**Kick-off memo: adjustable reading floor lamp**

Our customers read in armchairs and want one good light that comes to the page. We need a floor-standing reading lamp with a shaded bulb that the reader can raise, lower, bring forward and aim. We plan 2,000 a year. It is a premium product: feel, finish and safety come before cost, but tooling must make sense at that number.

**Use**
- With the light pointing straight down, the shade's opening can be set anywhere from 0.8 m to 1.3 m above the floor.
- The light's centre can reach at least 600 mm out from the centre of the base.
- Once set, the lamp stays put. Every joint holds at least 1.5 times its worst load from the lamp's own weight.
- No adjustment needs more than 50 N of hand force. The shade is aimed with one hand.

**Safety**
- It stands on an 8 degree slope in every position the user can set.
- Letting go of it halfway through an adjustment must not tip it over.
- Users cannot take a joint apart without tools.
- All touchable metal is earthed, in every position.
- The cord entry bears a pull of 156 N.

**Limits**
- The base fits a 320 mm circle, cord excluded.
- Total mass is 11 kg at most, so that one person can carry it.

**Must fit**
- 120 V supply, earthed NEMA 5-15 outlet.
- E26 bulb, 60 W at most. Our pear-shaped bulb is 64 mm across and 142 mm long, and must not stick out of the shade.
- The switch is on the lamp's head and breaks the live conductor.

**Look and surroundings**
- Slim, matte black, no wiring on show between base and shade.
- Dry rooms only. It is handled daily.

Processes and suppliers are open.

# The design

**Loads that follow from the brief**

1. **Weight moments.** I allow 0.6 kg for the head and 0.25 kg for the arm. With the arm level and the shade tilted out, the upper joint (elbow) carries 0.6 × 9.81 × 0.64 + 0.25 × 9.81 × 0.28 = 4.5 N m. At the foot, with the uprights 5° forward, it is 4.5 + 1.2 × 9.81 × 0.10 + 1.25 × 9.81 × 0.05 = 6.3 N m. With the 1.5 margin the joints must hold 6.8 and 9.5 N m.

**Reaching the page**

2. **Two links, locked by hand.** The uprights are 1,150 mm between pivots and the arm 554 mm. With the uprights plumb and the arm 45° down or up, the opening of a plumb shade stands at 0.67 or 1.46 m. With the uprights 5° forward and the arm level, the light's centre is 717 mm out.
   - A counterweight on a 150 mm tail would need 4.5 / (9.81 × 0.15) = 3 kg at elbow height. The lamp would pass 11 kg.
   - Balance springs would hang in view or fill the tube that the wiring needs.

3. **Two slim rods instead of one post.** They stand 44 mm apart along the pivot axis and straddle the joint at each end. If their ends are held square, a pair is up to eight times as stiff sideways as one rod (2 × 12EI/L³ against 3EI/L³). Each is normalised 4130 steel tube, 12.7 × 2.1 mm. A joint slips at about 15 N m; one rod taking all of that sees 15,000 / 161 mm³ = 93 MPa. If someone holds the base down and pushes the elbow with 60 N against the foot's stop, the lever-side rod can see 60 × 1,150 = 69,000 N mm, or 69,000 / 161 = 429 MPa. This steel bears about 480. S355 tube with a 1.6 mm wall would see 69,000 / 138 = 500 MPa, beyond its yield.

**Holding 9 N m by hand**

4. **Cones, not flat discs.** Each clamped joint is a barrel between two cheeks, whose noses enter 15° cones lined with 0.8 mm brass. Six disc springs, nested in three pairs, press with 1,320 N. At a friction of 0.12 and a mean radius of 12 mm:
   - two flat faces hold 2 × 0.12 × 1,320 × 12 = 3.8 N m, which is too little;
   - two cones hold 3.8 / sin 15° = 14.7 N m, or 10 N m if friction takes part of the closing force.

   The friction angle is about 7°, so a 15° cone does not stick.

5. **Lever and springs.** An M6 bolt brazed into the lever's hub needs about 1,320 × (0.16 + 0.37 + 0.55) / 40 = 36 N at 40 mm, for the thread's pitch, its friction and the friction under the hub. Half a turn moves it 0.5 mm, while the springs are pressed 0.7 mm, so about a third of the force stays as drag. A cap locked on the bolt's tip meets the far cheek after that half turn, and the lever cannot be unscrewed by hand.

**Staying upright**

6. **Stops before a bigger base.** Hardened 6 mm pins run in arc slots in the barrels, two at the foot and one at the elbow. The rods lean from 5° forward to 20° back; the arm turns 115°. In the worst position the centre of mass is about 62 mm out and 250 mm up, and the felt's edge is at 150 mm: tan⁻¹(88 / 250) = 19°. If the rods could lean 20° forward, only about 9° would remain.
   - The foot's stop guards against tipping, so it must bear the 69 N m that a push can bring. Its two pins take 69,000 / (2 × 7.7) = 4.5 kN each, which bends them to about 4,500 × 3.85 / 21.2 = 820 MPa, half of what their steel bears. A single soft 5 mm pin at 7.3 mm would see 9.5 kN, enough to damage it.
   - At the elbow, 60 N on the arm's end gives the one pin 60 × 554 / 7.7 = 4.3 kN.

7. **Base.** An iron casting of about 6.2 kg sits in a 314 mm spun steel cover. A solid steel disc of that outline weighs 12.6 kg and takes the lamp to about 16.7 kg. The casting's pocket houses the terminals and the post's nut. The post stands on a 51 mm collar, and a key pin stops it turning. A 280 mm base, with the felt's edge at 133 mm, would tip at 1.0 J, too close to the 0.9 J of a fall when the lamp is let go. With the edge at 150 mm it takes 1.5 J. The pocket is 250 mm wide to stay below 11 kg, and the guard's screws sit in the rim around it.

**One lead through three joints**

8. **Wireway.** A 4.3 mm sleeved lead runs unbroken from base to lampholder. In the clamped joints it winds through a ring 5.4 mm wide, between an 18 mm chamber and a nylon tube round the bolt. Bushes and head swivel are 5 mm clear.

9. **Earth.** An earth core goes to the casting and on to the holder's bracket. The brass cones, always under spring load, earth rods and arm. Seats, cones and threads stay unpainted.

**The head**

10. **Shade.** Aluminium 3003, 1.21 mm, with a 94 mm neck for the holder and a drum that opens to 199 mm. The bulb ends 3 mm inside the opening.

11. **Swivel.** A bought knuckle with 1 N m of friction carries 0.6 × 9.81 × 0.086 = 0.5 N m and tilts 45° each way. Brass saddles seat it on the round neck, and its flats stop the shade from rolling.

**Making 2,000 a year**

- Shade and cover: spun, drilled, powder coated. They need rounded corners and no re-entrant wall.
- Weight: sand cast, drilled, painted. It needs draft and fillets.
- Barrels, cheeks, stem, arm end, hubs, handles, caps, friction cones, saddles, ring nut: turned from bar, some then milled. Forging dies would not pay. Brazed joints have about 0.1 mm of play on diameter.
- Rods and arm: sawn tube with square ends. The rods are silver brazed by torch.
- Collar, wire guard, terminal cover, holder bracket: laser cut from stock sheet; the bracket is then bent. The felt pad is die cut.
- Clamp bolts: C45 wire with rolled threads.
- Bought: swivel, switched porcelain holder, bulb, fused plug and cord, strain relief, terminal block, springs, pins, bushes, fasteners.

**Closing it round the lead**

1. Braze post, arm, rods and levers in jigs; coat; press in the stop pins.
2. Wire the holder to the lead on the bench, with the terminal cover between holder and bracket.
3. Fit the elbow's guide tube, swivel and shade to the arm. Draw the lead down through swivel and arm, and fix the holder.
4. Pass the lead through the hollow-cheeked rod and the post while their chambers are open, setting cones and the foot's guide tube between them as they meet. Add the lever-side cones, then close the second rod on them.
5. Add springs, washers and levers. Lock the caps with the levers slack.
6. Bolt the post to cover and weight. Bring in the cord; join the terminals and earth.
7. Screw on the guard with its felt, fit the bulb, and test earth, insulation, switching and hold.

**Check against the brief**

| Target | Verdict |
|---|---|
| Opening 0.8 to 1.3 m, light plumb | Met: 0.67 to 1.46 m |
| Reach 600 mm | Met: 717 mm |
| Hold 1.5 times weight | Elbow and swivel met by sum: 10 N m or more against 6.8, and 1 against 0.8. Foot not shown: 10 against 9.5 hangs on the assumed friction of 0.12. Friction to be tested; if it is lower, the foot needs stronger springs |
| 50 N at most | Levers met by sum: 36 N. Force to move the joints to be tested |
| Shade aimed with one hand | To be tested; at full reach, twist the shade rather than push it; if a push tips the lamp, ease the swivel toward 0.8 N m, then weigh the head and test the hold again, which must reach 0.76 N m (1.5 × 0.506) |
| 8° slope | Met by sum: about 19° |
| Let go, no tipping | To be tested; estimated fall energy is 0.9 J against 1.5 J to tip (101 N × 15.0 mm rise) |
| Joints need tools | Clamped joints met: locked caps. Swivel to be tested: its slotted screw must not turn with a coin |
| Earth in every position | To be tested with both levers slack, since it passes through greased cones |
| 156 N on the cord | To be tested |
| Base within 320 mm | Met: 317 mm over the strain relief |
| 11 kg | Met: 10.3 kg |
| Supply, bulb, switch | Met: 120 V, NEMA 5-15P, E26, switched live; bulb 3 mm inside. Rated 60 W, but the heat of such a bulb under the closed shade is to be tested |
| Slim, matte black, wiring hidden | Met: 12.7 mm tubes, black outside, with the lead inside |
| Dry rooms, handled daily | Not shown: wear of the cones and life of the twisting lead need a cycle test |
| Premium cost level | Not costed |

**Trade-offs and open points**

- The foot swings only 25°, the price of a small base.
- With a lever slack at long reach, the lamp can sink to its stop.
- About 13 N at the elbow tips the lamp in a middle position (101 × 0.150 / 1.19), and less does when it is stretched out. The brief's size and mass allow little more. The elbow's lever takes 36 N, so the other hand must steady the rods. This one stays open: the buyer has to say whether the base may be larger or heavier.
- The foot's stop and the lever-side rod bear 69 N m by sum only. Both have to be tested at that load, with the rod's brazed end and the post.
- The swivel's 5 mm passage must be checked on a sample at both stops.

To the buyer: please hold the lamp's release until the foot has borne those 69 N m and the table's open tests are passed. The swivel can be reset after its test, without new parts.

design.py (build123d, millimetres) builds the pieces and their assembly, and ends with product, the parts list, where each made piece names the folder of its shop programs. Its other words: bodies: what moves as one, the first standing still; joins: how the copies of a body hold; joints: a tree, each at 0 in the pose drawn; holds_by: the pair that keeps a setting, or hand, or load; stops: copies that meet at the end of a range; cables: drawn only; order: each copy with the way it comes from, and how far; show: about six seconds of the product at work; yearly: how many are made in a year; spec: the ratings, loads, sizes and flows of such a product. Part 1 of 2:

FILE: design.py
"""Twin-rod floor lamp. The pivots lie along x, the levers at +x, the shade toward -y."""
from math import cos, degrees, radians, sin, tan

from build123d import *


# Pose and travel, in degrees
LEAN, RISE, TILT = 15, 22.7, 16.5  # rods back from upright, arm above level, shade's axis out from plumb
FOOT_LEVER, ELBOW_LEVER = 25, -43  # the tight levers, above level
LEAN_RANGE = (-5, 20)
ARM_RANGE = (-60, 55)  # above square to the rods
SWIVEL_RANGE = (-45, 45)  # from in line with the arm
SLACK = 180  # a lever's turn from tight to its stop

# Frame
FOOT_Z, UPRIGHT_L, ARM_L = 75, 1150, 554  # to and between the pivots
ROD_PITCH = 44
TUBE_D, TUBE_SOCKET = 12.7, 12.8
TUBE_WALL, TUBE_SEAT, MOUTH_D = 1.6, 9.6, 11  # tube ends are drilled to size and countersunk for the lead
ROD_WALL, ROD_SEAT = 2.1, 8.6  # the same for the rods, whose wall is thicker
STEM_D, STEM_SOCKET = 15.875, 16
LAMP_THREAD, LAMP_PITCH, LAMP_CLEAR = 10, 1, 10.5  # M10x1 lamp thread
POST_THREAD, POST_THREAD_L, POST_TAIL, POST_CLEAR = 12, 11, 18.5, 12.5  # M12x1 on the stem's tail
WIREWAY, BUSH_D = 7, 8.5  # holes for the lead, and the flange of their nylon bushes
CORD_D, CORD_CORE, SLEEVE_D, LEAD_CORE = 6.4, 2, 4.3, 1.6  # 18 AWG: the cord's three cores, and the inner lead's in their sleeve
PIN_D, PIN_L = 5, 12  # key pin
EDGE, SEAT_PLAY = 0.3, 0.1

# Base
BASE_D, BASE_H, SKIRT_H, COVER_R = 314, 27, 24, 3
COLLAR_D, COLLAR_T = 51, 2.66
COVER_T, COVER_LIP, PAD_D, PAD_T, GUARD_T = 0.91, 0.5, 300, 3, 0.91
WEIGHT_D, POCKET_D, WEB_T, CHANNEL_W, DRAFT, CAST_R = 304, 250, 7, 18, 2, 4
GRIP_HOLE, GRIP_KEY, GRIP_Z, NOTCH_R = 11, 3, 12.5, 8  # for the strain relief and its key
KEY_AT, KEY_CLEAR = (14, -13), 5.3  # the pin that keys the post to cover and weight
EARTH_AT, EARTH_D, BLOCK_AT = (45, 35), 4, (45, 0)  # in the weight's pocket: M4 earth screw, terminal block
BLOCK_L, BLOCK_W, BLOCK_H, BLOCK_SEAT, POLE_AT = 18, 22, 12, 2.5, 6.5
SCREW_D, SCREW_L, FIXING_CLEAR = 3, 8, 3.4  # the M3 screws of guard, block and holder
GUARD_PITCH, GUARD_TAP, GUARD_DRILL, PAD_HOLE = 195, 8, 9.5, 12  # the guard's four screws
POST_LOCK_T, LOCK_T = 1, 0.9  # DIN 6797 washers

# Pivots: each cheek's nose is drawn into a cone in the barrel, with a brass friction cone between them
CHEEK_D, CHEEK_T, CHEEK_R, BOSS_D, BOSS_L, CAP_L, CAP_R = 31, 17, 2.5, 17, 2, 11, 4
BARREL_D, SEAM = 28.575, 0.5  # bright bar; the gap to each cheek
CONE_D, CONE_ANGLE, CONE_L = 26.5, 15, 4  # at the barrel's end; too steep to stick
LINER_T, LINER_L = 0.8, 3.4  # the friction cone
CHEEK_FLOOR, BARREL_FLOOR, PASSAGE_FLOOR, VENT = 8.5, 8, 5.5, 3  # from the pivot to the floor of a socket
CHAMBER_D, CHAMBER_END, WIRE_EDGE = 18, 3.5, 0.6  # the lead's room ends so far past the middle of barrel and cord cheek
GUIDE_D, GUIDE_BORE, GUIDE_L = 7.2, 6.2, 34  # the tube that keeps the lead off the bolt
BOLT_D, BOLT_PITCH, BOLT_WIRE, BOLT_THREAD_L, BOLT_CLEAR, SET_SCREW_L = 6, 1, 5.4, 18, 6.6, 6  # rolled M6
STOP_D, STOP_L = 6, 14  # stop pins: two at the foot, one at the elbow
STOP_AT, STOP_HOLE, STOP_OUT, SLOT_W, SLOT_DEPTH = 7.7, 5.97, 4.2, 6.4, 4.2  # the cheek's holes for them and the barrel's slots
# Six DIN 2093 A 12.5 disc springs, nested in pairs, press with 1320 N when the lever is tight and with 440 N at its stop
DISC_D, DISC_BORE, DISC_T, DISC_H, DISC_PAIRS = 12.5, 6.2, 0.7, 0.775, 3  # a disc is 1 high when free
RECESS_D, RECESS_L, FLAT_T = 12.8, 9, 1.6  # in the lever cheek, for the springs and an ISO 7089 washer

# Levers, measured from the face that bears on the washer
HUB_D, HUB_L, HANDLE_AT, HANDLE_SLANT = 14, 19.5, 11.5, 20
HANDLE_L, HANDLE_ROOT, HANDLE_D, HANDLE_NECK, HANDLE_R = 50, 7.9, 11, 11, 1.5
SPIGOT_D, SPIGOT_L, BOLT_IN, HANDLE_FLOOR = 12.5, 4, 6, -2

# Head swivel
ARM_SHANK = 25  # flush with the arm's tube
BALL_D, SOCKET_L, HEAD_SHANK, SHOULDER_D, TAIL_L, TAIL_FLATS = 17, 16, 13.5, 14, 15, 9
EYE_D, EYE_W, EYE_R, AXLE_D, AXLE_HEAD = 12.8, 8, 0.5, 3, 7  # inside the bought swivel
DUCT_D, FLARE_AT, FLARE = 5, 4, 14  # its wireway fans out from so far behind the pivot, by so many degrees a side
END_SPIGOT, END_COLLAR, END_THREAD_L, RELIEF_D, RELIEF_W = 10, 3, 8, 8.8, 1.6  # the arm's threaded end
SADDLE_D, OUTER_SADDLE, INNER_SADDLE, KEY_PLAY = 25, 2, 4, 0.2  # their thickness on the axis

# Head, measured from the inside of the shade's top toward its mouth
NECK_D, NECK_H, DRUM_D, RIM_D, SHADE_H = 94, 93, 186, 199, 193
NECK_R, DRUM_R, SWIVEL_AT = 4, 6, 33
RING_D, RING_TOP_D, RING_H, RING_WAIST, KNOB_D, KNOB_H = 13, 9.5, 17, 10, 7, 24
BULB_D, BULB_L = 64, 142
SHADE_T, LIP_R = 1.21, 0.8
RING_TAP, RING_DRILL, RING_BORE, RING_KNURL, FLANGED_L = 11.2, 12.8, 7.8, 6, 12
STRIP_T, STRIP_W, BEND_R, BRIDGE_W, BRIDGE_H = 1.52, 20, 1.3, 22.5, 17  # thick enough to clinch the M10 nipple in
FOOT_ENDS, FIXING_AT, STUD_AT = (-23, 37), 17.5, 29
TONGUE_W, TONGUE_L, KEEPER_AT, CLINCH_D, BITE_T = 14, 21, 14, 4.2, 0.4  # for the screw that keeps the bracket from turning
HOLDER_D, HOLDER_L, TERMINAL_AT, TERMINAL_SUNK, TAG_T, TAG_L = 42, 57, 14, 3, 0.8, 14
SHIELD_T, SHIELD_EDGE, KNOB_CLEAR, CORE_HOLE = 1, 2.5 * SCREW_D, 7.5, 2.4  # the terminal cover; its edge lies so far past the screws
E26_D, E26_PITCH, E26_DEPTH = 26, 3.63, 27  # E26 screw cap

BARREL_L = ROD_PITCH - CHEEK_T - 2 * SEAM
NOSE_Z = CHEEK_T / 2 + CONE_L
PAIR_H = DISC_T + DISC_H
HUB_X = ROD_PITCH / 2 + CHEEK_T / 2 - RECESS_L + DISC_PAIRS * PAIR_H + FLAT_T
CAP_X = -ROD_PITCH / 2 - CHEEK_T / 2 - BOSS_L - BOLT_PITCH * SLACK / 360
BOLT_L = BOLT_IN + HUB_X - CAP_X + CAP_L - SET_SCREW_L
ROD_L = UPRIGHT_L - 2 * CHEEK_FLOOR
ARM_TUBE_L = ARM_L - BARREL_FLOOR - ARM_SHANK - END_COLLAR
STEM_L = FOOT_Z - BARREL_FLOOR - BASE_H - COLLAR_T
WEIGHT_H = BASE_H - COVER_T - PAD_T - GUARD_T
HOLDER_Z = BRIDGE_H + SHIELD_T
SHIELD_L = 2 * (FIXING_AT + SHIELD_EDGE)
GUARD_SCREWS = [(x * GUARD_PITCH / 2, y * GUARD_PITCH / 2) for x in (-1, 1) for y in (-1, 1)]
FLIP = Rot(180, 0, 0)
UP = (Align.CENTER, Align.CENTER, Align.MIN)
DOWN = (Align.CENTER, Align.CENTER, Align.MAX)


def drill_point(d):
    return d / 2 / tan(radians(59))


def cone_d(depth):
    """The barrel's cone, so far inside its end."""
    return CONE_D - 2 * depth * tan(radians(CONE_ANGLE))


def slot_arc(first, last):
    """Angles of a slot's end centres, such that the stop pin meets its ends at those two angles."""
    short = degrees((SLOT_W - STOP_D) / 2 / STOP_AT)
    return first + short, last - short


NOSE_ROOT, NOSE_TIP = (cone_d(depth) - 2 * LINER_T for depth in (-SEAM, CONE_L - SEAM))
FOOT_SLOTS = [slot_arc(*[side - a for a in LEAN_RANGE[::-1]]) for side in (270, 90)]
ELBOW_SLOT = slot_arc(*[180 + a for a in ARM_RANGE])


def arc(radius, angles):
    return Edge.make_circle(radius, start_angle=angles[0], end_angle=angles[1])


def turned(*outline):
    """A solid of revolution about z, from (radius, z) corners."""
    with BuildPart() as body:
        with BuildSketch(Plane.XZ):
            Polygon(*outline, align=None)
        revolve(axis=Axis.Z)
    return body.part


def blind_hole(d, mouth, end):
    """A drilled hole along z, with its point."""
    return turned((0, mouth), (d / 2, mouth), (d / 2, end), (0, end + drill_point(d)))


def rims(body, d):
    """The circular edges of that diameter."""
    return body.edges().filter_by(GeomType.CIRCLE).filter_by(lambda e: abs(2 * e.radius - d) < 0.001)


def make_ring(outside, bore, length):
    with BuildPart() as ring:
        Cylinder(outside / 2, length, align=UP)
        Hole(bore / 2)
    return ring.part


def spun(inside, thickness, hole):
    """A shell round that inside line, with the hole by which it is held on the mandrel."""
    with BuildPart() as shell:
        with BuildSketch(Plane.XZ):
            make_face(inside.offset_2d(thickness, side=Side.RIGHT, closed=True).edges())
        revolve(axis=Axis.Z)
        Hole(hole / 2)
    return shell.part


def cover_line():
    """The inside of the base cover, as (radius, z) in the xy plane."""
    skirt = BASE_D / 2 - COVER_T
    with BuildLine() as line:
        wall = FilletPolyline((0, COVER_T), (skirt, COVER_T), (skirt, SKIRT_H - COVER_LIP - COVER_T), radius=COVER_R - COVER_T)
        JernArc(wall @ 1, wall % 1, COVER_LIP, 180)  # rolled lip
    return line.wire()


def make_base_cover():
    """Left bare on both sides under the collar: the post's nut clamps it to the earthed weight, metal on metal."""
    with BuildPart() as cover:
        add(spun(cover_line(), COVER_T, POST_CLEAR))
        with Locations(KEY_AT):
            Hole(KEY_CLEAR / 2)
        with Locations(Plane.YZ.offset(BASE_D / 2) * Pos(0, BASE_H - GRIP_Z)):
            Hole(GRIP_HOLE / 2, 2 * COVER_T)  # cord entry, with a notch for the strain relief's key
            with Locations((GRIP_HOLE / 2, 0)):
                Hole(GRIP_KEY / 2, 2 * COVER_T)
    return cover.part


def make_weight(drilled=True):
    """The flat top lies on z = 0, the rim points up as it is moulded. The seats of cover, nut and earth tags are left unpainted."""
    with BuildPart() as weight:
        with BuildSketch():
            Circle(WEIGHT_D / 2)
        extrude(amount=WEIGHT_H, taper=DRAFT)
        with BuildSketch(Plane.XY.offset(WEIGHT_H)):
            Circle(POCKET_D / 2)
        extrude(amount=WEB_T - WEIGHT_H, taper=DRAFT, mode=Mode.SUBTRACT)
        fillet(weight.edges().group_by(Axis.Z)[1].filter_by(GeomType.CIRCLE), 2 * CAST_R)
        with BuildSketch(Plane.YZ) as channel:
            with Locations((0, WEB_T)):
                Trapezoid(CHANNEL_W, WEIGHT_H, 90 + DRAFT, align=(Align.CENTER, Align.MIN))
            fillet(channel.vertices().group_by(Axis.Y)[0], CAST_R)
        extrude(amount=WEIGHT_D, mode=Mode.SUBTRACT)
        with Locations((WEIGHT_D / 2, 0, 0)):
            Cone(NOTCH_R, NOTCH_R + WEIGHT_H * tan(radians(DRAFT)), WEIGHT_H, align=UP, mode=Mode.SUBTRACT)
        if drilled:
            for at, d in ((0, 0), POST_CLEAR), (KEY_AT, KEY_CLEAR), (EARTH_AT, EARTH_D), (BLOCK_AT, SCREW_D):
                with Locations(at):
                    Hole(d / 2)
            with Locations(*[Pos(*at, WEIGHT_H) * FLIP for at in GUARD_SCREWS]):
                add(blind_hole(SCREW_D - 0.5, 0, GUARD_DRILL), mode=Mode.SUBTRACT)
                Cylinder(SCREW_D / 2, GUARD_TAP, align=UP, mode=Mode.SUBTRACT)
    return weight.part


def base_disc(thickness, hole):
    with BuildPart() as disc:
        Cylinder(PAD_D / 2, thickness, align=UP)
        with Locations(*GUARD_SCREWS):
            Hole(hole / 2)
    return disc.part


def make_floor_pad():
    return base_disc(PAD_T, PAD_HOLE)


def make_wire_guard():
    """Shuts the weight's pocket. It comes off with its felt, for the post's nut, the terminals and the cord."""
    return base_disc(GUARD_T, FIXING_CLEAR)


def make_collar():
    """The post's foot. The key pin is clinched in flush, then the stem is brazed in; its underside is left bare."""
    with BuildPart() as collar:
        add(make_ring(COLLAR_D, POST_THREAD + SEAT_PLAY, COLLAR_T))
        with Locations(KEY_AT):
            Hole(PIN_D / 2)
    return collar.part


def make_stem():
    with BuildPart() as stem:
        Cylinder(STEM_D / 2, STEM_L, align=UP)
        Cylinder(POST_THREAD / 2, POST_TAIL, align=DOWN)
        chamfer(rims(stem, POST_THREAD).sort_by(Axis.Z)[0], 2 * EDGE)
        with Locations((0, 0, STEM_L)):
            CounterSinkHole(WIREWAY / 2, MOUTH_D / 2, counter_sink_angle=90)
    return stem.part


def cut_socket(body, d, floor):
    """A tube's socket toward +x, and the passage from its floor into the lead's chamber."""
    with BuildPart() as part:
        add(body)
        for across, start in (d, floor), (MOUTH_D, PASSAGE_FLOOR):
            with Locations(Plane.YZ.offset(start)):
                Cylinder(across / 2, CHEEK_D, align=UP, mode=Mode.SUBTRACT)
    return part.part


def make_barrel(socket, *slots):
    """The middle of a pivot: the socket opens to +x, the lead leaves at -z, the stop slots lie at +z. The cones are left bare."""
    with BuildPart() as barrel:
        Cylinder(BARREL_D / 2, BARREL_L)
        chamfer(rims(barrel, BARREL_D), EDGE)
        Hole((GUIDE_D + SEAT_PLAY) / 2)
        with Locations(Pos(0, 0, BARREL_L / 2), FLIP * Pos(0, 0, BARREL_L / 2)):
            Cone(cone_d(CONE_L) / 2, CONE_D / 2, CONE_L, align=DOWN, mode=Mode.SUBTRACT)
        with Locations((0, 0, CHAMBER_END)):
            Cylinder(CHAMBER_D / 2, BARREL_L, align=DOWN, mode=Mode.SUBTRACT)
        chamfer(rims(barrel, CHAMBER_D).sort_by(Axis.Z)[0], WIRE_EDGE)
        with BuildSketch(Plane.XY.offset(BARREL_L / 2 - CONE_L)):
            for slot in slots:
                SlotArc(arc(STOP_AT, slot), SLOT_W)
        extrude(amount=-SLOT_DEPTH, mode=Mode.SUBTRACT)
    return cut_socket(barrel.part, socket, BARREL_FLOOR)


def make_foot_barrel():
    return make_barrel(STEM_SOCKET, *FOOT_SLOTS)


def make_elbow_barrel():
    return make_barrel(TUBE_SOCKET, ELBOW_SLOT)


def cheek_blank():
    """A disc with its bare, conical nose toward +z."""
    with BuildPart() as cheek:
        Cylinder(CHEEK_D / 2, CHEEK_T)
        fillet(rims(cheek, CHEEK_D), CHEEK_R)
        with Locations((0, 0, CHEEK_T / 2)):
            Cone(NOSE_ROOT / 2, NOSE_TIP / 2, CONE_L, align=UP)
    return cheek.part


def make_cord_cheek():
    with BuildPart() as cheek:
        add(cheek_blank())
        with Locations((0, 0, -CHEEK_T / 2)):
            Cylinder(BOSS_D / 2, BOSS_L, align=DOWN)
        with Locations((0, 0, -CHAMBER_END)):
            Cylinder(CHAMBER_D / 2, CHEEK_D, align=UP, mode=Mode.SUBTRACT)
        chamfer(rims(cheek, CHAMBER_D).sort_by(Axis.Z)[-1], WIRE_EDGE)
        Hole(BOLT_D / 2)
    return cut_socket(cheek.part, TUBE_SOCKET, CHEEK_FLOOR)


def make_lever_cheek():
    with BuildPart() as cheek:
        add(cheek_blank())
        Hole(BOLT_CLEAR / 2)
        with Locations((0, 0, -CHEEK_T / 2)):
            Cylinder(RECESS_D / 2, RECESS_L, align=UP, mode=Mode.SUBTRACT)
        with Locations(Plane.YZ.offset(CHEEK_FLOOR)):
            Cylinder(TUBE_SOCKET / 2, CHEEK_D, align=UP, mode=Mode.SUBTRACT)
            with Locations((0, VENT)):
                Cylinder(VENT / 2, CHEEK_FLOOR, align=DOWN, mode=Mode.SUBTRACT)
        with Locations(*[Pos(0, y, NOSE_Z) * FLIP for y in (-STOP_AT, STOP_AT)]):  # the second stays empty at the elbow
            add(blind_hole(STOP_HOLE, 0, STOP_L - STOP_OUT), mode=Mode.SUBTRACT)
    return cheek.part


def make_friction_cone():
    """Greased, and never without spring load, so it also carries the earth from barrel to cheek, lever tight or slack."""
    wide, narrow = CONE_D / 2, cone_d(LINER_L) / 2
    return turned((wide, 0), (narrow, -LINER_L), (narrow - LINER_T, -LINER_L), (wide - LINER_T, 0))


def make_stop_cap():
    """Locked on the bolt's tip by a set screw. It meets the cord cheek when the lever is slack, so a pivot opens only with tools."""
    with BuildPart() as cap:
        Cylinder(BOSS_D / 2, CAP_L, align=UP)
        fillet(rims(cap, BOSS_D).sort_by(Axis.Z)[-1], CAP_R)
        chamfer(rims(cap, BOSS_D).sort_by(Axis.Z)[0], 2 * EDGE)
        Hole(BOLT_D / 2)
    return cap.part


def make_rod():
    with BuildPart() as rod:
        add(make_ring(TUBE_D, TUBE_D - 2 * ROD_WALL, ROD_L))
        with Locations(Pos(0, 0, ROD_L), FLIP):
            CounterSinkHole(ROD_SEAT / 2, MOUTH_D / 2, ROD_WALL, 90)
    return rod.part


def make_arm():
    with BuildPart() as arm:
        add(make_ring(TUBE_D, TUBE_D - 2 * TUBE_WALL, ARM_TUBE_L))
        with Locations(FLIP):
            CounterSinkHole(TUBE_SEAT / 2, MOUTH_D / 2, TUBE_WALL, 90)
        with Locations((0, 0, ARM_TUBE_L)):
            Hole(TUBE_SEAT / 2, END_SPIGOT + 1)
    return arm.part


def make_arm_end():
    """The thread for the swivel; its shoulder lies on z = 0."""
    with BuildPart() as end:
        Cylinder(LAMP_THREAD / 2, END_THREAD_L, align=UP)
        add(make_ring(TUBE_D, RELIEF_D, RELIEF_W), mode=Mode.SUBTRACT)
        Cylinder(TUBE_D / 2, END_COLLAR, align=DOWN)
        Cylinder((TUBE_SEAT - SEAT_PLAY) / 2, END_COLLAR + END_SPIGOT, align=DOWN)
        chamfer(end.edges().sort_by(Axis.Z)[-1], 2 * EDGE)
        chamfer(end.edges().sort_by(Axis.Z)[0], EDGE)
        Hole(WIREWAY / 2)
        chamfer(rims(end, WIREWAY).sort_by(Axis.Z)[0], EDGE)
    return end.part


HANDLE_SEAT = Pos(0, 0, HANDLE_AT) * Rot(0, 90 - HANDLE_SLANT, 0) * Pos(0, 0, HANDLE_FLOOR)


def make_lever_hub():
    with BuildPart() as hub:
        with Locations((0, 0, SPIGOT_L)):
            Cylinder(HUB_D / 2, HUB_L - SPIGOT_L, align=UP)
        chamfer(hub.edges().sort_by(Axis.Z)[-1], 2 * EDGE)
        Cylinder(SPIGOT_D / 2, SPIGOT_L, align=UP)
        chamfer(rims(hub, SPIGOT_D).sort_by(Axis.Z)[0], EDGE)
        Cylinder((BOLT_WIRE + SEAT_PLAY) / 2, BOLT_IN, align=UP, mode=Mode.SUBTRACT)
        with Locations(HANDLE_SEAT):
            Cylinder((HANDLE_ROOT + SEAT_PLAY) / 2, HUB_D, align=UP, mode=Mode.SUBTRACT)
    return hub.part


def make_clamp_bolt():
    """Brazed into the lever's hub; its greased thread runs in the cord cheek."""
    with BuildPart() as bolt:
        Cylinder(BOLT_D / 2, BOLT_THREAD_L, align=UP)
        Cylinder(BOLT_WIRE / 2, BOLT_L, align=UP)
    return bolt.part


def make_lever_handle():
    with BuildPart() as handle:
        add(turned((0, 0), (HANDLE_ROOT / 2, 0), (HANDLE_ROOT / 2, HANDLE_NECK), (HANDLE_D / 2, HANDLE_L), (0, HANDLE_L)))
        fillet(rims(handle, HANDLE_D), HANDLE_R)
        chamfer(rims(handle, HANDLE_ROOT).sort_by(Axis.Z)[0], EDGE)
    return handle.part


def flatted(d, flats):
    with BuildSketch() as section:
        Circle(d / 2)
        Rectangle(flats, d, mode=Mode.INTERSECT)
    return section.sketch


def make_outer_saddle():
    """Gives the swivel's shoulder a flat seat on the round neck, whose axis lies along y."""
    with BuildPart() as saddle:
        add(make_ring(SADDLE_D, LAMP_CLEAR, 3 * OUTER_SADDLE))
        with Locations((0, 0, OUTER_SADDLE + NECK_D / 2)):
            Cylinder(NECK_D / 2, 2 * SADDLE_D, rotation=(90, 0, 0), mode=Mode.SUBTRACT)
    return saddle.part

def make_inner_saddle():
    """The same for the nut inside the neck; its hole keys the shade to the flats of the swivel's tail."""
    with BuildPart() as saddle:
        Cylinder(SADDLE_D / 2, 2 * INNER_SADDLE, align=UP)
        extrude(flatted(LAMP_THREAD + KEY_PLAY, TAIL_FLATS + KEY_PLAY), 2 * INNER_SADDLE, mode=Mode.SUBTRACT)
        with Locations((0, 0, INNER_SADDLE + SHADE_T - NECK_D / 2)):
            Cylinder(NECK_D / 2 - SHADE_T, 2 * SADDLE_D, rotation=(90, 0, 0), mode=Mode.INTERSECT)
    return saddle.part


def shade_line():
    """The inside of the shade, as (radius, z) in the xy plane."""
    neck, drum, rim = (d / 2 - SHADE_T for d in (NECK_D, DRUM_D, RIM_D))
    with BuildLine() as line:
        wall = Polyline((0, 0), (neck, 0), (neck, NECK_H), (drum, NECK_H), (rim, SHADE_H - LIP_R - SHADE_T))
        JernArc(wall @ 1, wall % 1, LIP_R, 180)  # rolled lip
        fillet(line.vertices().filter_by(lambda v: v.X == neck), NECK_R)
        fillet(line.vertices().filter_by(lambda v: v.X == drum), DRUM_R)
    return line.wire()


def make_shade():
    """Spun from the soft temper and annealed between stages; the listed temper is what spinning leaves."""
    with BuildPart() as shade:
        add(spun(shade_line(), SHADE_T, LAMP_CLEAR))
        with Locations((0, KEEPER_AT, 0)):
            Hole(FIXING_CLEAR / 2, 2 * SHADE_T)
        with Locations(Plane.ZX.offset(NECK_D / 2) * Pos(SWIVEL_AT, 0)):
            Hole(LAMP_CLEAR / 2, 2 * SHADE_T)
    return shade.part

def make_holder_bracket():
    """A bridge over the lampholder's back; its top lies on z = 0."""
    side, foot = BRIDGE_W / 2 - STRIP_T / 2, BRIDGE_H - STRIP_T / 2
    with BuildPart() as bracket:
        with BuildSketch(Plane.XZ):
            with BuildLine() as middle:
                FilletPolyline((FOOT_ENDS[0], foot), (-side, foot), (-side, STRIP_T / 2), (side, STRIP_T / 2), (side, foot),
                               (FOOT_ENDS[1], foot), radius=BEND_R + STRIP_T / 2)
            trace(middle.line, STRIP_T)
        extrude(amount=STRIP_W / 2, both=True)
        Box(TONGUE_W, TONGUE_L, STRIP_T, align=(Align.CENTER, Align.MIN, Align.MIN))
        with Locations((0, KEEPER_AT)):
            Hole(CLINCH_D / 2)
        Hole(LAMP_CLEAR / 2)
        with GridLocations(2 * FIXING_AT, 0, 2, 1):
            Hole(FIXING_CLEAR / 2)
        with Locations((STUD_AT, 0)):
            Hole(EARTH_D / 2)
    return bracket.part


def make_terminal_cover():
    """Clamped between bracket and lampholder, it shuts the terminals' wells; only the insulated cores pass."""
    with BuildPart() as cover:
        with BuildSketch():
            SlotOverall(SHIELD_L, HOLDER_D)
        extrude(amount=SHIELD_T)
        Hole(KNOB_CLEAR / 2)
        with GridLocations(2 * FIXING_AT, 0, 2, 1):
            Hole(FIXING_CLEAR / 2)
        with GridLocations(0, 2 * TERMINAL_AT, 1, 2):
            Hole(CORE_HOLE / 2)
    return cover.part


def make_ring_nut():
    with BuildPart() as nut:  # its knurl is not drawn
        add(turned((0, 0), (RING_D / 2, 0), (RING_D / 2, RING_WAIST), (RING_TOP_D / 2, RING_H), (0, RING_H)))
        Hole(RING_BORE / 2)
        add(blind_hole(LAMP_THREAD - LAMP_PITCH, 0, RING_DRILL), mode=Mode.SUBTRACT)
        Cylinder(LAMP_THREAD / 2, RING_TAP, align=UP, mode=Mode.SUBTRACT)
    return nut.part


# Bought parts
def make_nut(flats, d, height):
    with BuildPart() as nut:
        with BuildSketch():
            RegularPolygon(flats / 2, 6, major_radius=False)
            Circle(d / 2, mode=Mode.SUBTRACT)
        extrude(amount=height)
    return nut.part


def make_screw(d, length, head_d, head_h, key):
    with BuildPart() as screw:  # ISO 7380
        Cylinder(head_d / 2, head_h, align=UP)
        fillet(screw.edges().sort_by(Axis.Z)[-1], 0.7 * head_h)
        Cylinder(d / 2, length, align=DOWN)
        with BuildSketch(Plane.XY.offset(head_h)):
            RegularPolygon(key / 2, 6, major_radius=False)
        extrude(amount=-0.6 * head_h, mode=Mode.SUBTRACT)
    return screw.part


def make_set_screw():
    with BuildPart() as screw:  # ISO 4026 M6
        Cylinder(BOLT_D / 2, SET_SCREW_L, align=DOWN)
        chamfer(screw.edges().sort_by(Axis.Z)[0], 0.6)
        with BuildSketch():
            RegularPolygon(1.5, 6, major_radius=False)
        extrude(amount=-2.34, mode=Mode.SUBTRACT)
    return screw.part


def make_pin():
    with BuildPart() as pin:  # ISO 8734
        Cylinder(STOP_D / 2, STOP_L, align=UP)
        chamfer(rims(pin, STOP_D), 0.5)
    return pin.part


def make_arm_swivel():
    """The knuckle's fork, on a shank toward -z. The ends of its slot stop the eye's neck."""
    with BuildPart() as fork:  # its spring and friction washer are left out
        Cylinder(TUBE_D / 2, ARM_SHANK, align=DOWN)
        Sphere(BALL_D / 2)
        with BuildSketch(Plane.YZ):
            Circle(EYE_D / 2 + SEAT_PLAY)
            with Locations(*[Rot(0, 0, angle) for angle in (0, *SWIVEL_RANGE)]):
                Rectangle(EYE_W, BALL_D, align=(Align.CENTER, Align.MIN))
        extrude(amount=(EYE_W + SEAT_PLAY) / 2, both=True, mode=Mode.SUBTRACT)
        with Locations((0, 0, -ARM_SHANK)):
            Cylinder(LAMP_THREAD / 2, SOCKET_L, align=UP, mode=Mode.SUBTRACT)
            Cylinder((LAMP_THREAD - LAMP_PITCH) / 2, ARM_SHANK - AXLE_D, align=UP, mode=Mode.SUBTRACT)
        with Locations(Plane.YZ.offset(BALL_D / 2)):
            CounterBoreHole((AXLE_D + SEAT_PLAY) / 2, AXLE_HEAD / 2 + SEAT_PLAY, 1 + SEAT_PLAY)
    return fork.part


def make_head_swivel():
    """The knuckle's eye. It turns on a stub at each side, so the lead runs straight through the pivot."""
    fan = DUCT_D + 2 * SEAT_PLAY
    with BuildPart() as eye:
        Cylinder(SHOULDER_D / 2, HEAD_SHANK, align=DOWN)
        Sphere(BALL_D / 2 + SEAT_PLAY, mode=Mode.SUBTRACT)
        extrude(Pos(0, 0, -HEAD_SHANK) * flatted(LAMP_THREAD, TAIL_FLATS), -TAIL_L)
        with BuildSketch(Plane.YZ) as lips:
            Circle(EYE_D / 2)
            Rectangle(EYE_W, HEAD_SHANK, align=(Align.CENTER, Align.MAX))
            with Locations((0, -FLARE_AT)):
                Trapezoid(fan + 2 * EYE_D * tan(radians(FLARE)), EYE_D, 90 + FLARE, align=(Align.CENTER, Align.MIN), mode=Mode.SUBTRACT)
            fillet(lips.vertices().group_by(Axis.Y)[-1], EYE_R)
        extrude(amount=EYE_W / 2, both=True)
        with Locations(*[Plane.YZ.offset(x) for x in (-EYE_W / 2, fan / 2)]):  # the side walls
            Cylinder(EYE_D / 2 - 2 * EYE_R, (EYE_W - fan) / 2, align=UP)
        with Locations(Plane.YZ.offset(-BALL_D / 2 - 0.5)):  # the stubs; one is the friction screw
            Cylinder(AXLE_D / 2, BALL_D + 0.5, align=UP)
            Cylinder(AXLE_HEAD / 2, 1.5, align=UP)
            Box(1, AXLE_HEAD, 0.6, align=UP, mode=Mode.SUBTRACT)
        Box(fan, AXLE_D + 1, AXLE_D + 1, mode=Mode.SUBTRACT)
        Cylinder(DUCT_D / 2, HEAD_SHANK, align=DOWN, mode=Mode.SUBTRACT)
        add(blind_hole(WIREWAY, -HEAD_SHANK - TAIL_L, -HEAD_SHANK), mode=Mode.SUBTRACT)
    return eye.part


def make_terminal_block():
    with BuildPart() as block:
        Box(BLOCK_L, BLOCK_W, BLOCK_H, align=UP)
        with Locations((0, 0, BLOCK_H)):
            CounterBoreHole(FIXING_CLEAR / 2, 3.2, BLOCK_H - BLOCK_SEAT)
        with Locations(*[Plane.YZ * Pos(y, BLOCK_H / 2) for y in (-POLE_AT, POLE_AT)]):
            Hole(1.5)
    return block.part


def make_stud():
    with BuildPart() as stud:  # self-clinching M4 x 10
        Cylinder(EARTH_D / 2, 10, align=UP)
        chamfer(stud.edges().sort_by(Axis.Z)[-1], 0.45)
    return stud.part


def make_key_pin():
    r, ribs = PIN_D / 2, PIN_D / 2 + 0.1
    return turned((0, 0), (ribs, 0), (ribs, 1.5), (r, 1.5), (r, PIN_L - 0.5), (r - 0.5, PIN_L), (0, PIN_L))  # self-clinching


def make_clinch_nut():
    return turned((1.5, -0.9), (CLINCH_D / 2, -0.9), (CLINCH_D / 2, 0), (3.15, 0), (3.15, 1.5), (1.5, 1.5))  # M3


def make_disc_spring():
    dish, inner, outer, land = DISC_H - DISC_T, DISC_BORE / 2, DISC_D / 2, 0.8
    under = [(inner, dish), (inner + land, dish), (outer - land, 0), (outer, 0)]
    return turned(*under, *[(r, z + DISC_T) for r, z in under[::-1]])


def make_wire_bush():
    shank, barb = WIREWAY / 2 - 0.1, WIREWAY / 2 + 0.2
    return turned((2.5, 1), (BUSH_D / 2, 1), (BUSH_D / 2, 0), (shank, 0), (shank, -1.2), (barb, -1.2), (shank, -2.1),
                  (barb, -2.1), (shank - 0.2, -4), (2.5, -4))


def make_flanged_nipple():
    r, knurl = LAMP_THREAD / 2, LAMP_CLEAR / 2
    return turned((3.6, -FLANGED_L), (r, -FLANGED_L), (r, -1.1), (knurl, -1.1), (knurl, 0), (7, 0), (7, 2), (3.6, 2))


def make_holder():
    with BuildPart() as holder:
        Cylinder(HOLDER_D / 2, HOLDER_L, align=UP)
        with Locations((0, 0, HOLDER_L)):
            Hole(E26_D / 2, E26_DEPTH)
        Cylinder(2.05, 10, align=UP, mode=Mode.SUBTRACT)
        with GridLocations(2 * FIXING_AT, 0, 2, 1):
            Cylinder(1.5, 8, align=UP, mode=Mode.SUBTRACT)
        with GridLocations(0, 2 * TERMINAL_AT, 1, 2):
            Cylinder(4.5, TERMINAL_SUNK + 3, align=UP, mode=Mode.SUBTRACT)  # live and neutral terminals, sunk in wells
            with Locations((0, 0, TERMINAL_SUNK)):
                Cylinder(3, 3, align=UP)
    return holder.part


def make_knob():
    top, r = -SHADE_T - KNOB_H, KNOB_D / 2
    return turned((0, top), (r - 0.5, top), (r, top + 0.5), (r, top + 3.5), (r - 1, top + 4.5), (r, top + 5.5), (r, top + 12),
                  (2, top + 12), (2, HOLDER_Z + 10), (0, HOLDER_Z + 10))


def make_bulb():
    r, centre = BULB_D / 2, BULB_L - 2 - BULB_D / 2
    with BuildPart() as bulb:  # ST64, drawn solid
        with BuildSketch(Plane.XZ):
            with BuildLine():
                side = Polyline((0, 0), (5, 0), (E26_D / 2, 5), (E26_D / 2, E26_DEPTH), (15, 32), (r * cos(radians(14)), centre - r * sin(radians(14))))
                dome = CenterArc((0, centre), r, -14, 96)
                Polyline(dome @ 1, (2, BULB_L), (0, BULB_L), side @ 0)
            make_face()
        revolve(axis=Axis.Z)
    return bulb.part


def make_tag():
    with BuildPart() as tag:
        Cylinder(4, TAG_T, align=UP)
        Box(4, TAG_L, TAG_T, align=(Align.CENTER, Align.MIN, Align.MIN))
        Hole(2.15)
    return tag.part


def make_grip():
    # Its two hinged jaws are squeezed on the cord and snapped in; drawn as one ring
    r, bore, catch = GRIP_HOLE / 2, CORD_D / 2 - 0.2, -COVER_T - 0.15
    with BuildPart() as grip:
        add(turned((bore, 3), (7.5, 3), (7.5, 0), (r, 0), (r, catch), (r + 0.4, catch), (r - 0.5, -8), (bore, -8)))
        with Locations((r, 0)):
            Cylinder((GRIP_KEY - KEY_PLAY) / 2, 2, align=DOWN)
    return grip.part


def make_plug():
    with BuildPart() as plug:  # NEMA 5-15P
        Box(30, 24, 20, align=(Align.MIN, Align.CENTER, Align.CENTER))
        fillet(plug.edges().filter_by(Axis.X), 5)
        with Locations((38, -6.35, -5), (38, 6.35, -5)):
            Box(16, 1.5, 6.35)
        with Locations((40, 0, 6.9)):
            Cylinder(2.4, 20, rotation=(0, 90, 0))
    return plug.part


# Places. Angles about a pivot count from +y toward +z.
def way(angle):
    return Vector(0, cos(radians(angle)), sin(radians(angle)))


def on_pivot(centre, angle, x=0):
    """z along the pivot, x toward the angle."""
    return Plane(centre + Vector(x, 0, 0), x_dir=way(angle), z_dir=(1, 0, 0)).location


FOOT = Vector(0, 0, FOOT_Z)
ELBOW = FOOT + way(90 - LEAN) * UPRIGHT_L
SWIVEL = ELBOW + way(180 - RISE) * ARM_L
PIVOTS = [(FOOT, 90 - LEAN), (ELBOW, 270 - LEAN)]  # each with the way to its rods
COVER = Pos(0, 0, BASE_H) * Rot(0, 0, 90) * FLIP
WEIGHT = COVER * Pos(0, 0, COVER_T)
WEB = WEIGHT * Pos(0, 0, WEB_T)
BLOCK = WEB * Pos(*BLOCK_AT)
BASE_TAGS = [WEB * Pos(*EARTH_AT, n * TAG_T) * Rot(0, 0, turn) for n, turn in enumerate((90, -90))]  # of the lead, and of the cord
STEM = Pos(0, 0, BASE_H + COLLAR_T)
BARRELS = [on_pivot(FOOT, 270), on_pivot(ELBOW, 180 - RISE)]
CORD_CHEEKS = [on_pivot(*pivot, -ROD_PITCH / 2) for pivot in PIVOTS]
LEVER_CHEEKS = [on_pivot(*pivot, ROD_PITCH / 2) * FLIP for pivot in PIVOTS]
HUBS = [on_pivot(FOOT, FOOT_LEVER, HUB_X), on_pivot(ELBOW, ELBOW_LEVER, HUB_X)]
CAPS = [on_pivot(*pivot, CAP_X) * FLIP for pivot in PIVOTS]
DISCS = [place * Pos(0, 0, -FLAT_T - (pair + 0.5) * PAIR_H) * Rot(180 * pair, 0, 0) * Pos(0, 0, z - PAIR_H / 2)
         for place in HUBS for pair in reversed(range(DISC_PAIRS)) for z in ((0, DISC_T), (DISC_T, 0))[pair % 2]]
ARM_HALF = Plane(SWIVEL, x_dir=(1, 0, 0), z_dir=way(180 - RISE)).location
ARM_END = ARM_HALF * Pos(0, 0, -ARM_SHANK)
HEAD_HALF = Plane(SWIVEL, x_dir=(-1, 0, 0), z_dir=way(-TILT)).location
BEAM = way(270 - TILT)
HEAD = Plane(SWIVEL - way(-TILT) * (HEAD_SHANK + OUTER_SADDLE + NECK_D / 2) - BEAM * SWIVEL_AT, x_dir=(-1, 0, 0), z_dir=BEAM).location
ON_NECK = HEAD_HALF * FLIP * Pos(0, 0, HEAD_SHANK)
IN_NECK = ON_NECK * Pos(0, 0, OUTER_SADDLE + SHADE_T + INNER_SADDLE)
BUSHES = [STEM * FLIP * Pos(0, 0, POST_TAIL), ON_NECK * Pos(0, 0, TAIL_L), ARM_END * Pos(0, 0, END_THREAD_L)]
KEEPER = HEAD * Pos(0, KEEPER_AT, -SHADE_T) * FLIP
STUD = HEAD * Pos(STUD_AT, 0, BRIDGE_H) * FLIP
HEAD_TAG = STUD * Pos(0, 0, STRIP_T) * Rot(0, 0, 180)
GRIP = Pos(0, BASE_D / 2, GRIP_Z) * Rot(-90, 0, 0)
PLUG = Pos(-92, 152, 10) * Rot(0, 0, 220)  # the cord is 1.8 m long and drawn short


def station(body, place, point, heading):
    """A point of a wire's way, and its direction there."""
    at = (place * Pos(point)).position
    return body, at, ((place * Pos(Vector(point) + Vector(heading))).position - at).normalized()


def round_bolt(body, barrel, turn):
    """The lead winds round the guide tube from the barrel's socket to the rod's, which lies so many degrees on."""
    r = (GUIDE_D + CHAMBER_D) / 4
    return [station(on, barrel * Rot(0, 0, share * turn), (r, 0, z), (0, turn / 120, -1))
            for on, share, z in ((body, 0.1, -4.5), (body, 0.5, -ROD_PITCH / 4), ("upright", 0.9, 4.5 - ROD_PITCH / 2))]


def bundle(way, d):
    """The three cores that lie together along a way."""
    cores = []
    for number in range(3):
        before = way[0][2]
        side, through = Plane((0, 0, 0), z_dir=before).x_dir.rotate(Axis((0, 0, 0), before), 120 * number) * 0.58 * d, []
        for body, at, heading in way:
            side -= (before + heading) * (side.dot(heading) / (1 + before.dot(heading)))
            through.append((body, at + side, heading))
            before = heading
        cores.append(through)
    return cores


# The cord keeps its jacket into the weight's pocket, and ends there on the terminal block and an earth tag
CORD = [station("base", PLUG, (2, 0, 0), (-1, 0, 0)),
        station("base", Pos(), (-25, BASE_D / 2 + 24, CORD_D / 2), (1, 0.2, 0)),
        station("base", GRIP, (0, 0, 4), (0, 0, -1)),
        station("base", GRIP, (0, 0, 80 - BASE_D / 2), (0, 0, -1))]
# The inner lead: three FEP cores in one unbroken silicone-glass sleeve from base to head. It lies slack in the tubes
SLEEVE = [station("base", BUSHES[0], (18, 0, 3.6), (-1, 0, 0)),
          station("base", BUSHES[0], (4, 0, 3.6), (-1, 0, 0)),
          station("base", BUSHES[0], (0, 0, -0.5), (0, 0, -1)),
          station("base", BARRELS[0], (BARREL_FLOOR + 4, 0, 0), (-1, 0, 0)),
          *round_bolt("base", BARRELS[0], 180 - LEAN),
          station("upright", CORD_CHEEKS[0], (CHEEK_FLOOR + 4, 0, 0), (1, 0, 0)),
          station("upright", CORD_CHEEKS[1], (CHEEK_FLOOR + 4, 0, 0), (-1, 0, 0)),
          *[(on, at, -heading) for on, at, heading in round_bolt("arm", BARRELS[1], 90 + RISE - LEAN)[::-1]],
          station("arm", BARRELS[1], (BARREL_FLOOR + 4, 0, 0), (1, 0, 0)),
          station("arm", ARM_END, (0, 0, END_THREAD_L), (0, 0, 1)),
          station("head", HEAD_HALF, (0, 0, -FLARE_AT), (0, 0, -1)),
          station("head", HEAD_HALF, (0, 0, -HEAD_SHANK - TAIL_L - 1), (0, 0, -1)),
          station("head", HEAD, (0, 26, SWIVEL_AT - 8), (0, 0, -1))]


def pole(side, end):
    return station("base", BLOCK, (end * BLOCK_L / 4, side * POLE_AT, BLOCK_H / 2), (-1, 0, 0))


def terminal(side):
    return [station("head", HEAD, (0, side * TERMINAL_AT, z), (0, 0, 1)) for z in (BRIDGE_H - 3, HOLDER_Z + TERMINAL_SUNK)]


CRIMP = (0, TAG_L - 2, TAG_T)
OUTER, INNER = bundle(CORD, CORD_CORE), bundle(SLEEVE, LEAD_CORE)
CORES = [  # live to the switch, neutral to the screw shell, earth to the weight and on to the holder's bracket
    ("black", CORD_CORE, OUTER[0] + [pole(1, 1)]),
    ("white", CORD_CORE, OUTER[1] + [pole(-1, 1)]),
    ("green", CORD_CORE, OUTER[2] + [station("base", BASE_TAGS[1], CRIMP, (0, -1, 0))]),
    ("black", LEAD_CORE, [pole(1, -1)] + INNER[0] + [station("head", HEAD, (0, 23, BRIDGE_H - 4), (0, -1, -1))] + terminal(1)),
    ("white", LEAD_CORE, [pole(-1, -1)] + INNER[1] + [station("head", HEAD, (-16, 16, BRIDGE_H - 6), (-1, -2, 0)),
                                                      station("head", HEAD, (-15, -12, BRIDGE_H - 8), (1, -2, 0))] + terminal(-1)),
    ("green", LEAD_CORE, [station("base", BASE_TAGS[0], CRIMP, (0, 1, 0))] + INNER[2]
     + [station("head", HEAD, (STUD_AT - 8, 25, BRIDGE_H - 2), (1, -0.5, 0)), station("head", HEAD_TAG, CRIMP, (0, -1, 0))])]


if __name__ == "__main__":
    rod, cord_cheek, lever_cheek, cone = make_rod(), make_cord_cheek(), make_lever_cheek(), make_friction_cone()
    hub, handle, bolt, cap = make_lever_hub(), make_lever_handle(), make_clamp_bolt(), make_stop_cap()
    disc, flat_washer, guide = make_disc_spring(), make_ring(12, 6.4, FLAT_T), make_ring(GUIDE_D, GUIDE_BORE, GUIDE_L)
    pin, set_screw, bush, screw, tag = make_pin(), make_set_screw(), make_wire_bush(), make_screw(SCREW_D, SCREW_L, 5.7, 1.65, 2), make_tag()
    # The teeth of the lock washers are left off
    assembly = Compound(children=[
        COVER * make_base_cover(),  # Base cover-1
        WEIGHT * make_weight(),  # Weight-1
        Pos() * make_floor_pad(),  # Floor pad-1
        Pos(0, 0, PAD_T) * make_wire_guard(),  # Wire guard-1
        *[WEIGHT * Pos(*at, WEIGHT_H + GUARD_T) * screw for at in GUARD_SCREWS],  # Guard screw
        COVER * Pos(0, 0, -COLLAR_T) * make_collar(),  # Collar-1
        COVER * Pos(*KEY_AT, -COLLAR_T) * make_key_pin(),  # Key pin-1
        STEM * make_stem(),  # Stem-1
        WEB * make_ring(20.5, 13, POST_LOCK_T),  # Post lock washer-1

        WEB * Pos(0, 0, POST_LOCK_T) * make_nut(18, POST_THREAD, 6),  # Post nut-1
        BLOCK * make_terminal_block(),  # Terminal block-1
        BLOCK * Pos(0, 0, BLOCK_SEAT) * screw,  # Block screw-1
        GRIP * make_grip(),  # Strain relief-1
        PLUG * make_plug(),  # Plug-1
        BARRELS[0] * make_foot_barrel(),  # Foot barrel-1
        BARRELS[1] * make_elbow_barrel(),  # Elbow barrel-1
        *[place * cord_cheek for place in CORD_CHEEKS],  # Cord cheek
        *[place * lever_cheek for place in LEVER_CHEEKS],  # Lever cheek
        *[place * Pos(0, y, NOSE_Z + STOP_OUT) * FLIP * pin for place, y in zip((*LEVER_CHEEKS, LEVER_CHEEKS[0]), (-STOP_AT, -STOP_AT, STOP_AT))],  # Stop pin
        *[place * Rot(0, 90, 0) * Pos(0, 0, CHEEK_FLOOR) * rod for place in (CORD_CHEEKS[0], LEVER_CHEEKS[0])],  # Rod
        *[place * side * Pos(0, 0, BARREL_L / 2) * cone for place in BARRELS for side in (FLIP, Pos())],  # Friction cone
        *[place * Pos(0, 0, BARREL_L / 2 - CONE_L - GUIDE_L) * guide for place in BARRELS],  # Guide tube
        *[place * disc for place in DISCS],  # Spring washer
        *[place * Pos(0, 0, -FLAT_T) * flat_washer for place in HUBS],  # Flat washer
        *[place * hub for place in HUBS],  # Lever hub

        *[place * HANDLE_SEAT * handle for place in HUBS],  # Lever handle
        *[place * Pos(0, 0, BOLT_IN - BOLT_L) * bolt for place in HUBS],  # Clamp bolt
        *[place * cap for place in CAPS],  # Stop cap
        *[place * Pos(0, 0, CAP_L) * set_screw for place in CAPS],  # Set screw with thread lock
        BARRELS[1] * Rot(0, 90, 0) * Pos(0, 0, BARREL_FLOOR) * make_arm(),  # Arm-1
        ARM_END * make_arm_end(),  # Arm end-1
        ARM_HALF * make_arm_swivel(),  # Arm swivel-1
        HEAD_HALF * make_head_swivel(),  # Head swivel-1
        HEAD * make_shade(),  # Shade-1
        ON_NECK * make_outer_saddle(),  # Outer saddle-1
        IN_NECK * FLIP * make_inner_saddle(),  # Inner saddle-1
        *[place * bush for place in BUSHES],  # Wire bush
        IN_NECK * make_ring(18, LAMP_CLEAR, LOCK_T),  # Lock washer-1
        IN_NECK * Pos(0, 0, LOCK_T) * make_nut(16, LAMP_THREAD, 5),  # Lamp nut-1
        HEAD * make_holder_bracket(),  # Holder bracket-1
        HEAD * Pos(0, 0, STRIP_T) * make_flanged_nipple(),  # Flanged nipple-1
        HEAD * FLIP * Pos(0, 0, SHADE_T) * make_ring_nut(),  # Ring nut-1
        HEAD * Pos(0, 0, BRIDGE_H) * make_terminal_cover(),  # Terminal cover-1
        HEAD * Pos(0, 0, HOLDER_Z) * make_holder(),  # Switched lampholder-1
        HEAD * make_knob(),  # Switch knob-1
        *[HEAD * Pos(x, 0, BRIDGE_H - STRIP_T) * FLIP * screw for x in (-FIXING_AT, FIXING_AT)],  # Holder screw
        HEAD * Pos(0, KEEPER_AT, STRIP_T) * make_clinch_nut(),  # Clinch nut-1
        KEEPER * make_ring(6, 3.2, BITE_T),  # Shade lock washer-1
        KEEPER * Pos(0, 0, BITE_T) * screw,  # Holder screw-3
        STUD * make_stud(),  # Earth stud-1
        *[place * tag for place in (HEAD_TAG, *BASE_TAGS)],  # Earth tag
        HEAD_TAG * Pos(0, 0, TAG_T) * make_ring(9, 4.3, 0.8),  # Earth washer-1
        HEAD_TAG * Pos(0, 0, TAG_T + 0.8) * make_nut(7, EARTH_D, 3.2),  # Earth nut-1
        BASE_TAGS[1] * Pos(0, 0, TAG_T) * make_screw(EARTH_D, 8, 7.6, 2.2, 2.5),  # Earth screw-1
        HEAD * Pos(0, 0, HOLDER_Z + HOLDER_L - E26_DEPTH) * make_bulb(),  # Bulb-1
    ])

BLACK = "#232527 matte powder paint"
STEEL, TOUGH = "mild steel S235", "structural steel S355"
HOLDER = "E26 lampholder with rotary switch in the live pole, porcelain, 250 V 660 W"
KNUCKLE = f"brass knuckle swivel M10x1 female to flatted male, enclosed wireway {DUCT_D} mm clear straight through the pivot, stops 90 degrees apart, sprung friction set to 1 N m"
SCREW = {"bought": f"ISO7380 M{SCREW_D}x{SCREW_L}", "finish": "blackened steel"}
X, Z = Vector(1, 0, 0), Vector(0, 0, 1)


def thread(male, d, pitch, start, end):
    return {"male": male, "d": d, "pitch": pitch, "from": start, "to": end}


def lamp_thread(male, start, end, d=LAMP_THREAD):
    return [thread(male, d, LAMP_PITCH, [0, 0, start], [0, 0, end])]


def bolt_thread(male, start, end):
    return [thread(male, BOLT_D, BOLT_PITCH, [0, 0, start], [0, 0, end])]


def copies(piece, first, last):
    return [f"{piece}-{n}" for n in range(first, last + 1)]


def put(names, side=None, travel=30):
    step = {"put": names.split(", ")}
    return step if side is None else step | {"from": side, "travel": travel}


def group(name, *steps):
    return {"group": name, "steps": list(steps)}


def clamp_joints(name, centre, on, moves, limits, barrel):
    """A pivot, and the lever that eases it. On two cones at a friction of 0.12, 36 N at the lever holds 10 to 14 N m, and a third of it stays when it is slack."""
    return [{"name": f"{name} lever", "type": "screw", "on": "upright", "moves": f"{name} lever", "at": centre, "axis": X, "pitch": BOLT_PITCH,
             "range": [0, SLACK]},
            {"name": name, "type": "hinge", "on": on, "moves": moves, "at": centre, "axis": -X, "range": limits,
             "after": {f"{name} lever": SLACK}, "holds_by": barrel}]  # the pivot's other cone holds as much again


FOOT_TRAVEL = [a - LEAN for a in LEAN_RANGE]
ELBOW_TRAVEL = [a - (RISE - LEAN) for a in ARM_RANGE]
HEAD_TRAVEL = [a - (TILT - RISE) for a in SWIVEL_RANGE]
UPWARD, FORWARD = way(90 - LEAN), way(180 - RISE)

product = {
    "name": "Twin-rod floor lamp",
    "yearly": 2000,
    "pieces": {
        "Base cover": {"folder": "base_cover", "material": "steel DC01", "finish": BLACK},
        "Weight": {"folder": "weight", "material": "cast iron", "finish": "black paint",
                   "threads": [thread(False, EARTH_D, 0.7, [*EARTH_AT, 0], [*EARTH_AT, WEB_T]), thread(False, SCREW_D, 0.5, [*BLOCK_AT, 0], [*BLOCK_AT, WEB_T]),
                               *[thread(False, SCREW_D, 0.5, [*at, WEIGHT_H], [*at, WEIGHT_H - GUARD_TAP]) for at in GUARD_SCREWS]]},
        "Floor pad": {"folder": "floor_pad", "material": "felt", "finish": "black felt"},
        "Wire guard": {"folder": "wire_guard", "material": "galvanised steel DX51D", "finish": "zinc steel"},
        "Collar": {"folder": "collar", "material": STEEL, "finish": BLACK},
        "Stem": {"folder": "stem", "material": STEEL, "finish": BLACK, "threads": lamp_thread(True, -POST_TAIL, POST_THREAD_L - POST_TAIL, POST_THREAD)},
        "Foot barrel": {"folder": "foot_barrel", "material": TOUGH, "finish": BLACK},
        "Elbow barrel": {"folder": "elbow_barrel", "material": STEEL, "finish": BLACK},
        "Cord cheek": {"folder": "cord_cheek", "material": STEEL, "finish": BLACK, "threads": bolt_thread(False, -CHEEK_T / 2 - BOSS_L, -CHAMBER_END)},
        "Lever cheek": {"folder": "lever_cheek", "material": TOUGH, "finish": BLACK},
        "Friction cone": {"folder": "friction_cone", "material": "brass C360", "finish": "brass"},
        "Rod": {"folder": "rod", "material": "steel 4130", "finish": BLACK},
        "Arm": {"folder": "arm", "material": TOUGH, "finish": BLACK},
        "Arm end": {"folder": "arm_end", "material": STEEL, "finish": BLACK, "threads": lamp_thread(True, RELIEF_W, END_THREAD_L)},
        "Lever hub": {"folder": "lever_hub", "material": STEEL, "finish": BLACK},
        "Lever handle": {"folder": "lever_handle", "material": TOUGH, "finish": BLACK},
        "Clamp bolt": {"folder": "clamp_bolt", "material": "steel C45", "finish": "steel", "threads": bolt_thread(True, 0, BOLT_THREAD_L)},
        "Stop cap": {"folder": "stop_cap", "material": STEEL, "finish": BLACK, "threads": bolt_thread(False, 0, CAP_L)},
        "Outer saddle": {"folder": "outer_saddle", "material": "brass C360", "finish": BLACK},
        "Inner saddle": {"folder": "inner_saddle", "material": "brass C360", "finish": "brass"},
        "Shade": {"folder": "shade", "material": "aluminium 3003-H14", "finish": BLACK, "inside": "#8a4516 paint"},
        "Holder bracket": {"folder": "holder_bracket", "material": "galvanised steel DX51D", "finish": "zinc steel"},
        "Terminal cover": {"folder": "terminal_cover", "material": "phenolic laminate", "finish": "brown plastic"},
        "Ring nut": {"folder": "ring_nut", "material": "brass C360", "finish": BLACK, "threads": lamp_thread(False, 0, RING_TAP)},
        # The swivel is set square to the pivots on the arm's end, and held there by high-strength thread lock
        "Arm swivel": {"bought": KNUCKLE, "material": "brass", "finish": BLACK, "threads": lamp_thread(False, -ARM_SHANK, SOCKET_L - ARM_SHANK)},
        "Head swivel": {"bought": KNUCKLE, "material": "brass", "finish": BLACK, "threads": lamp_thread(True, -HEAD_SHANK - TAIL_L, -HEAD_SHANK)},
        "Flanged nipple": {"bought": "flanged lamp nipple M10x1 x 12 with a knurled, self-clinching shank", "material": "steel", "finish": "zinc steel",
                           "threads": lamp_thread(True, -FLANGED_L, -STRIP_T)},
        "Post lock washer": {"bought": "toothed lock washer DIN 6797 J, 13", "material": "steel", "finish": "zinc steel"},
        "Post nut": {"bought": "ISO4035 M12x1"},
        "Key pin": {"bought": f"self-clinching pilot pin {PIN_D} x {PIN_L}, flush head, unplated", "material": "steel", "finish": BLACK},
        "Lock washer": {"bought": "toothed lock washer DIN 6797 J, 10.5", "material": "steel", "finish": "zinc steel"},
        "Lamp nut": {"bought": "ISO4035 M10x1"},
        "Stop pin": {"bought": f"hardened dowel pin ISO 8734, {STOP_D} x {STOP_L}", "material": "steel", "finish": "steel"},
        "Guide tube": {"bought": f"nylon screw insulating tube {GUIDE_BORE} x {GUIDE_D} x {GUIDE_L}", "material": "PA6", "finish": "white plastic"},
        "Spring washer": {"bought": "disc spring DIN 2093 12.5 x 6.2 x 0.7, 660 N as fitted", "material": "spring steel", "finish": "blackened steel"},
        "Flat washer": {"bought": "ISO7089 M6", "finish": "blackened steel"},  # lithium grease here, and on springs, thread and cones
        "Set screw with thread lock": {"bought": f"ISO4026 M{BOLT_D}x{SET_SCREW_L}", "finish": "blackened steel"},
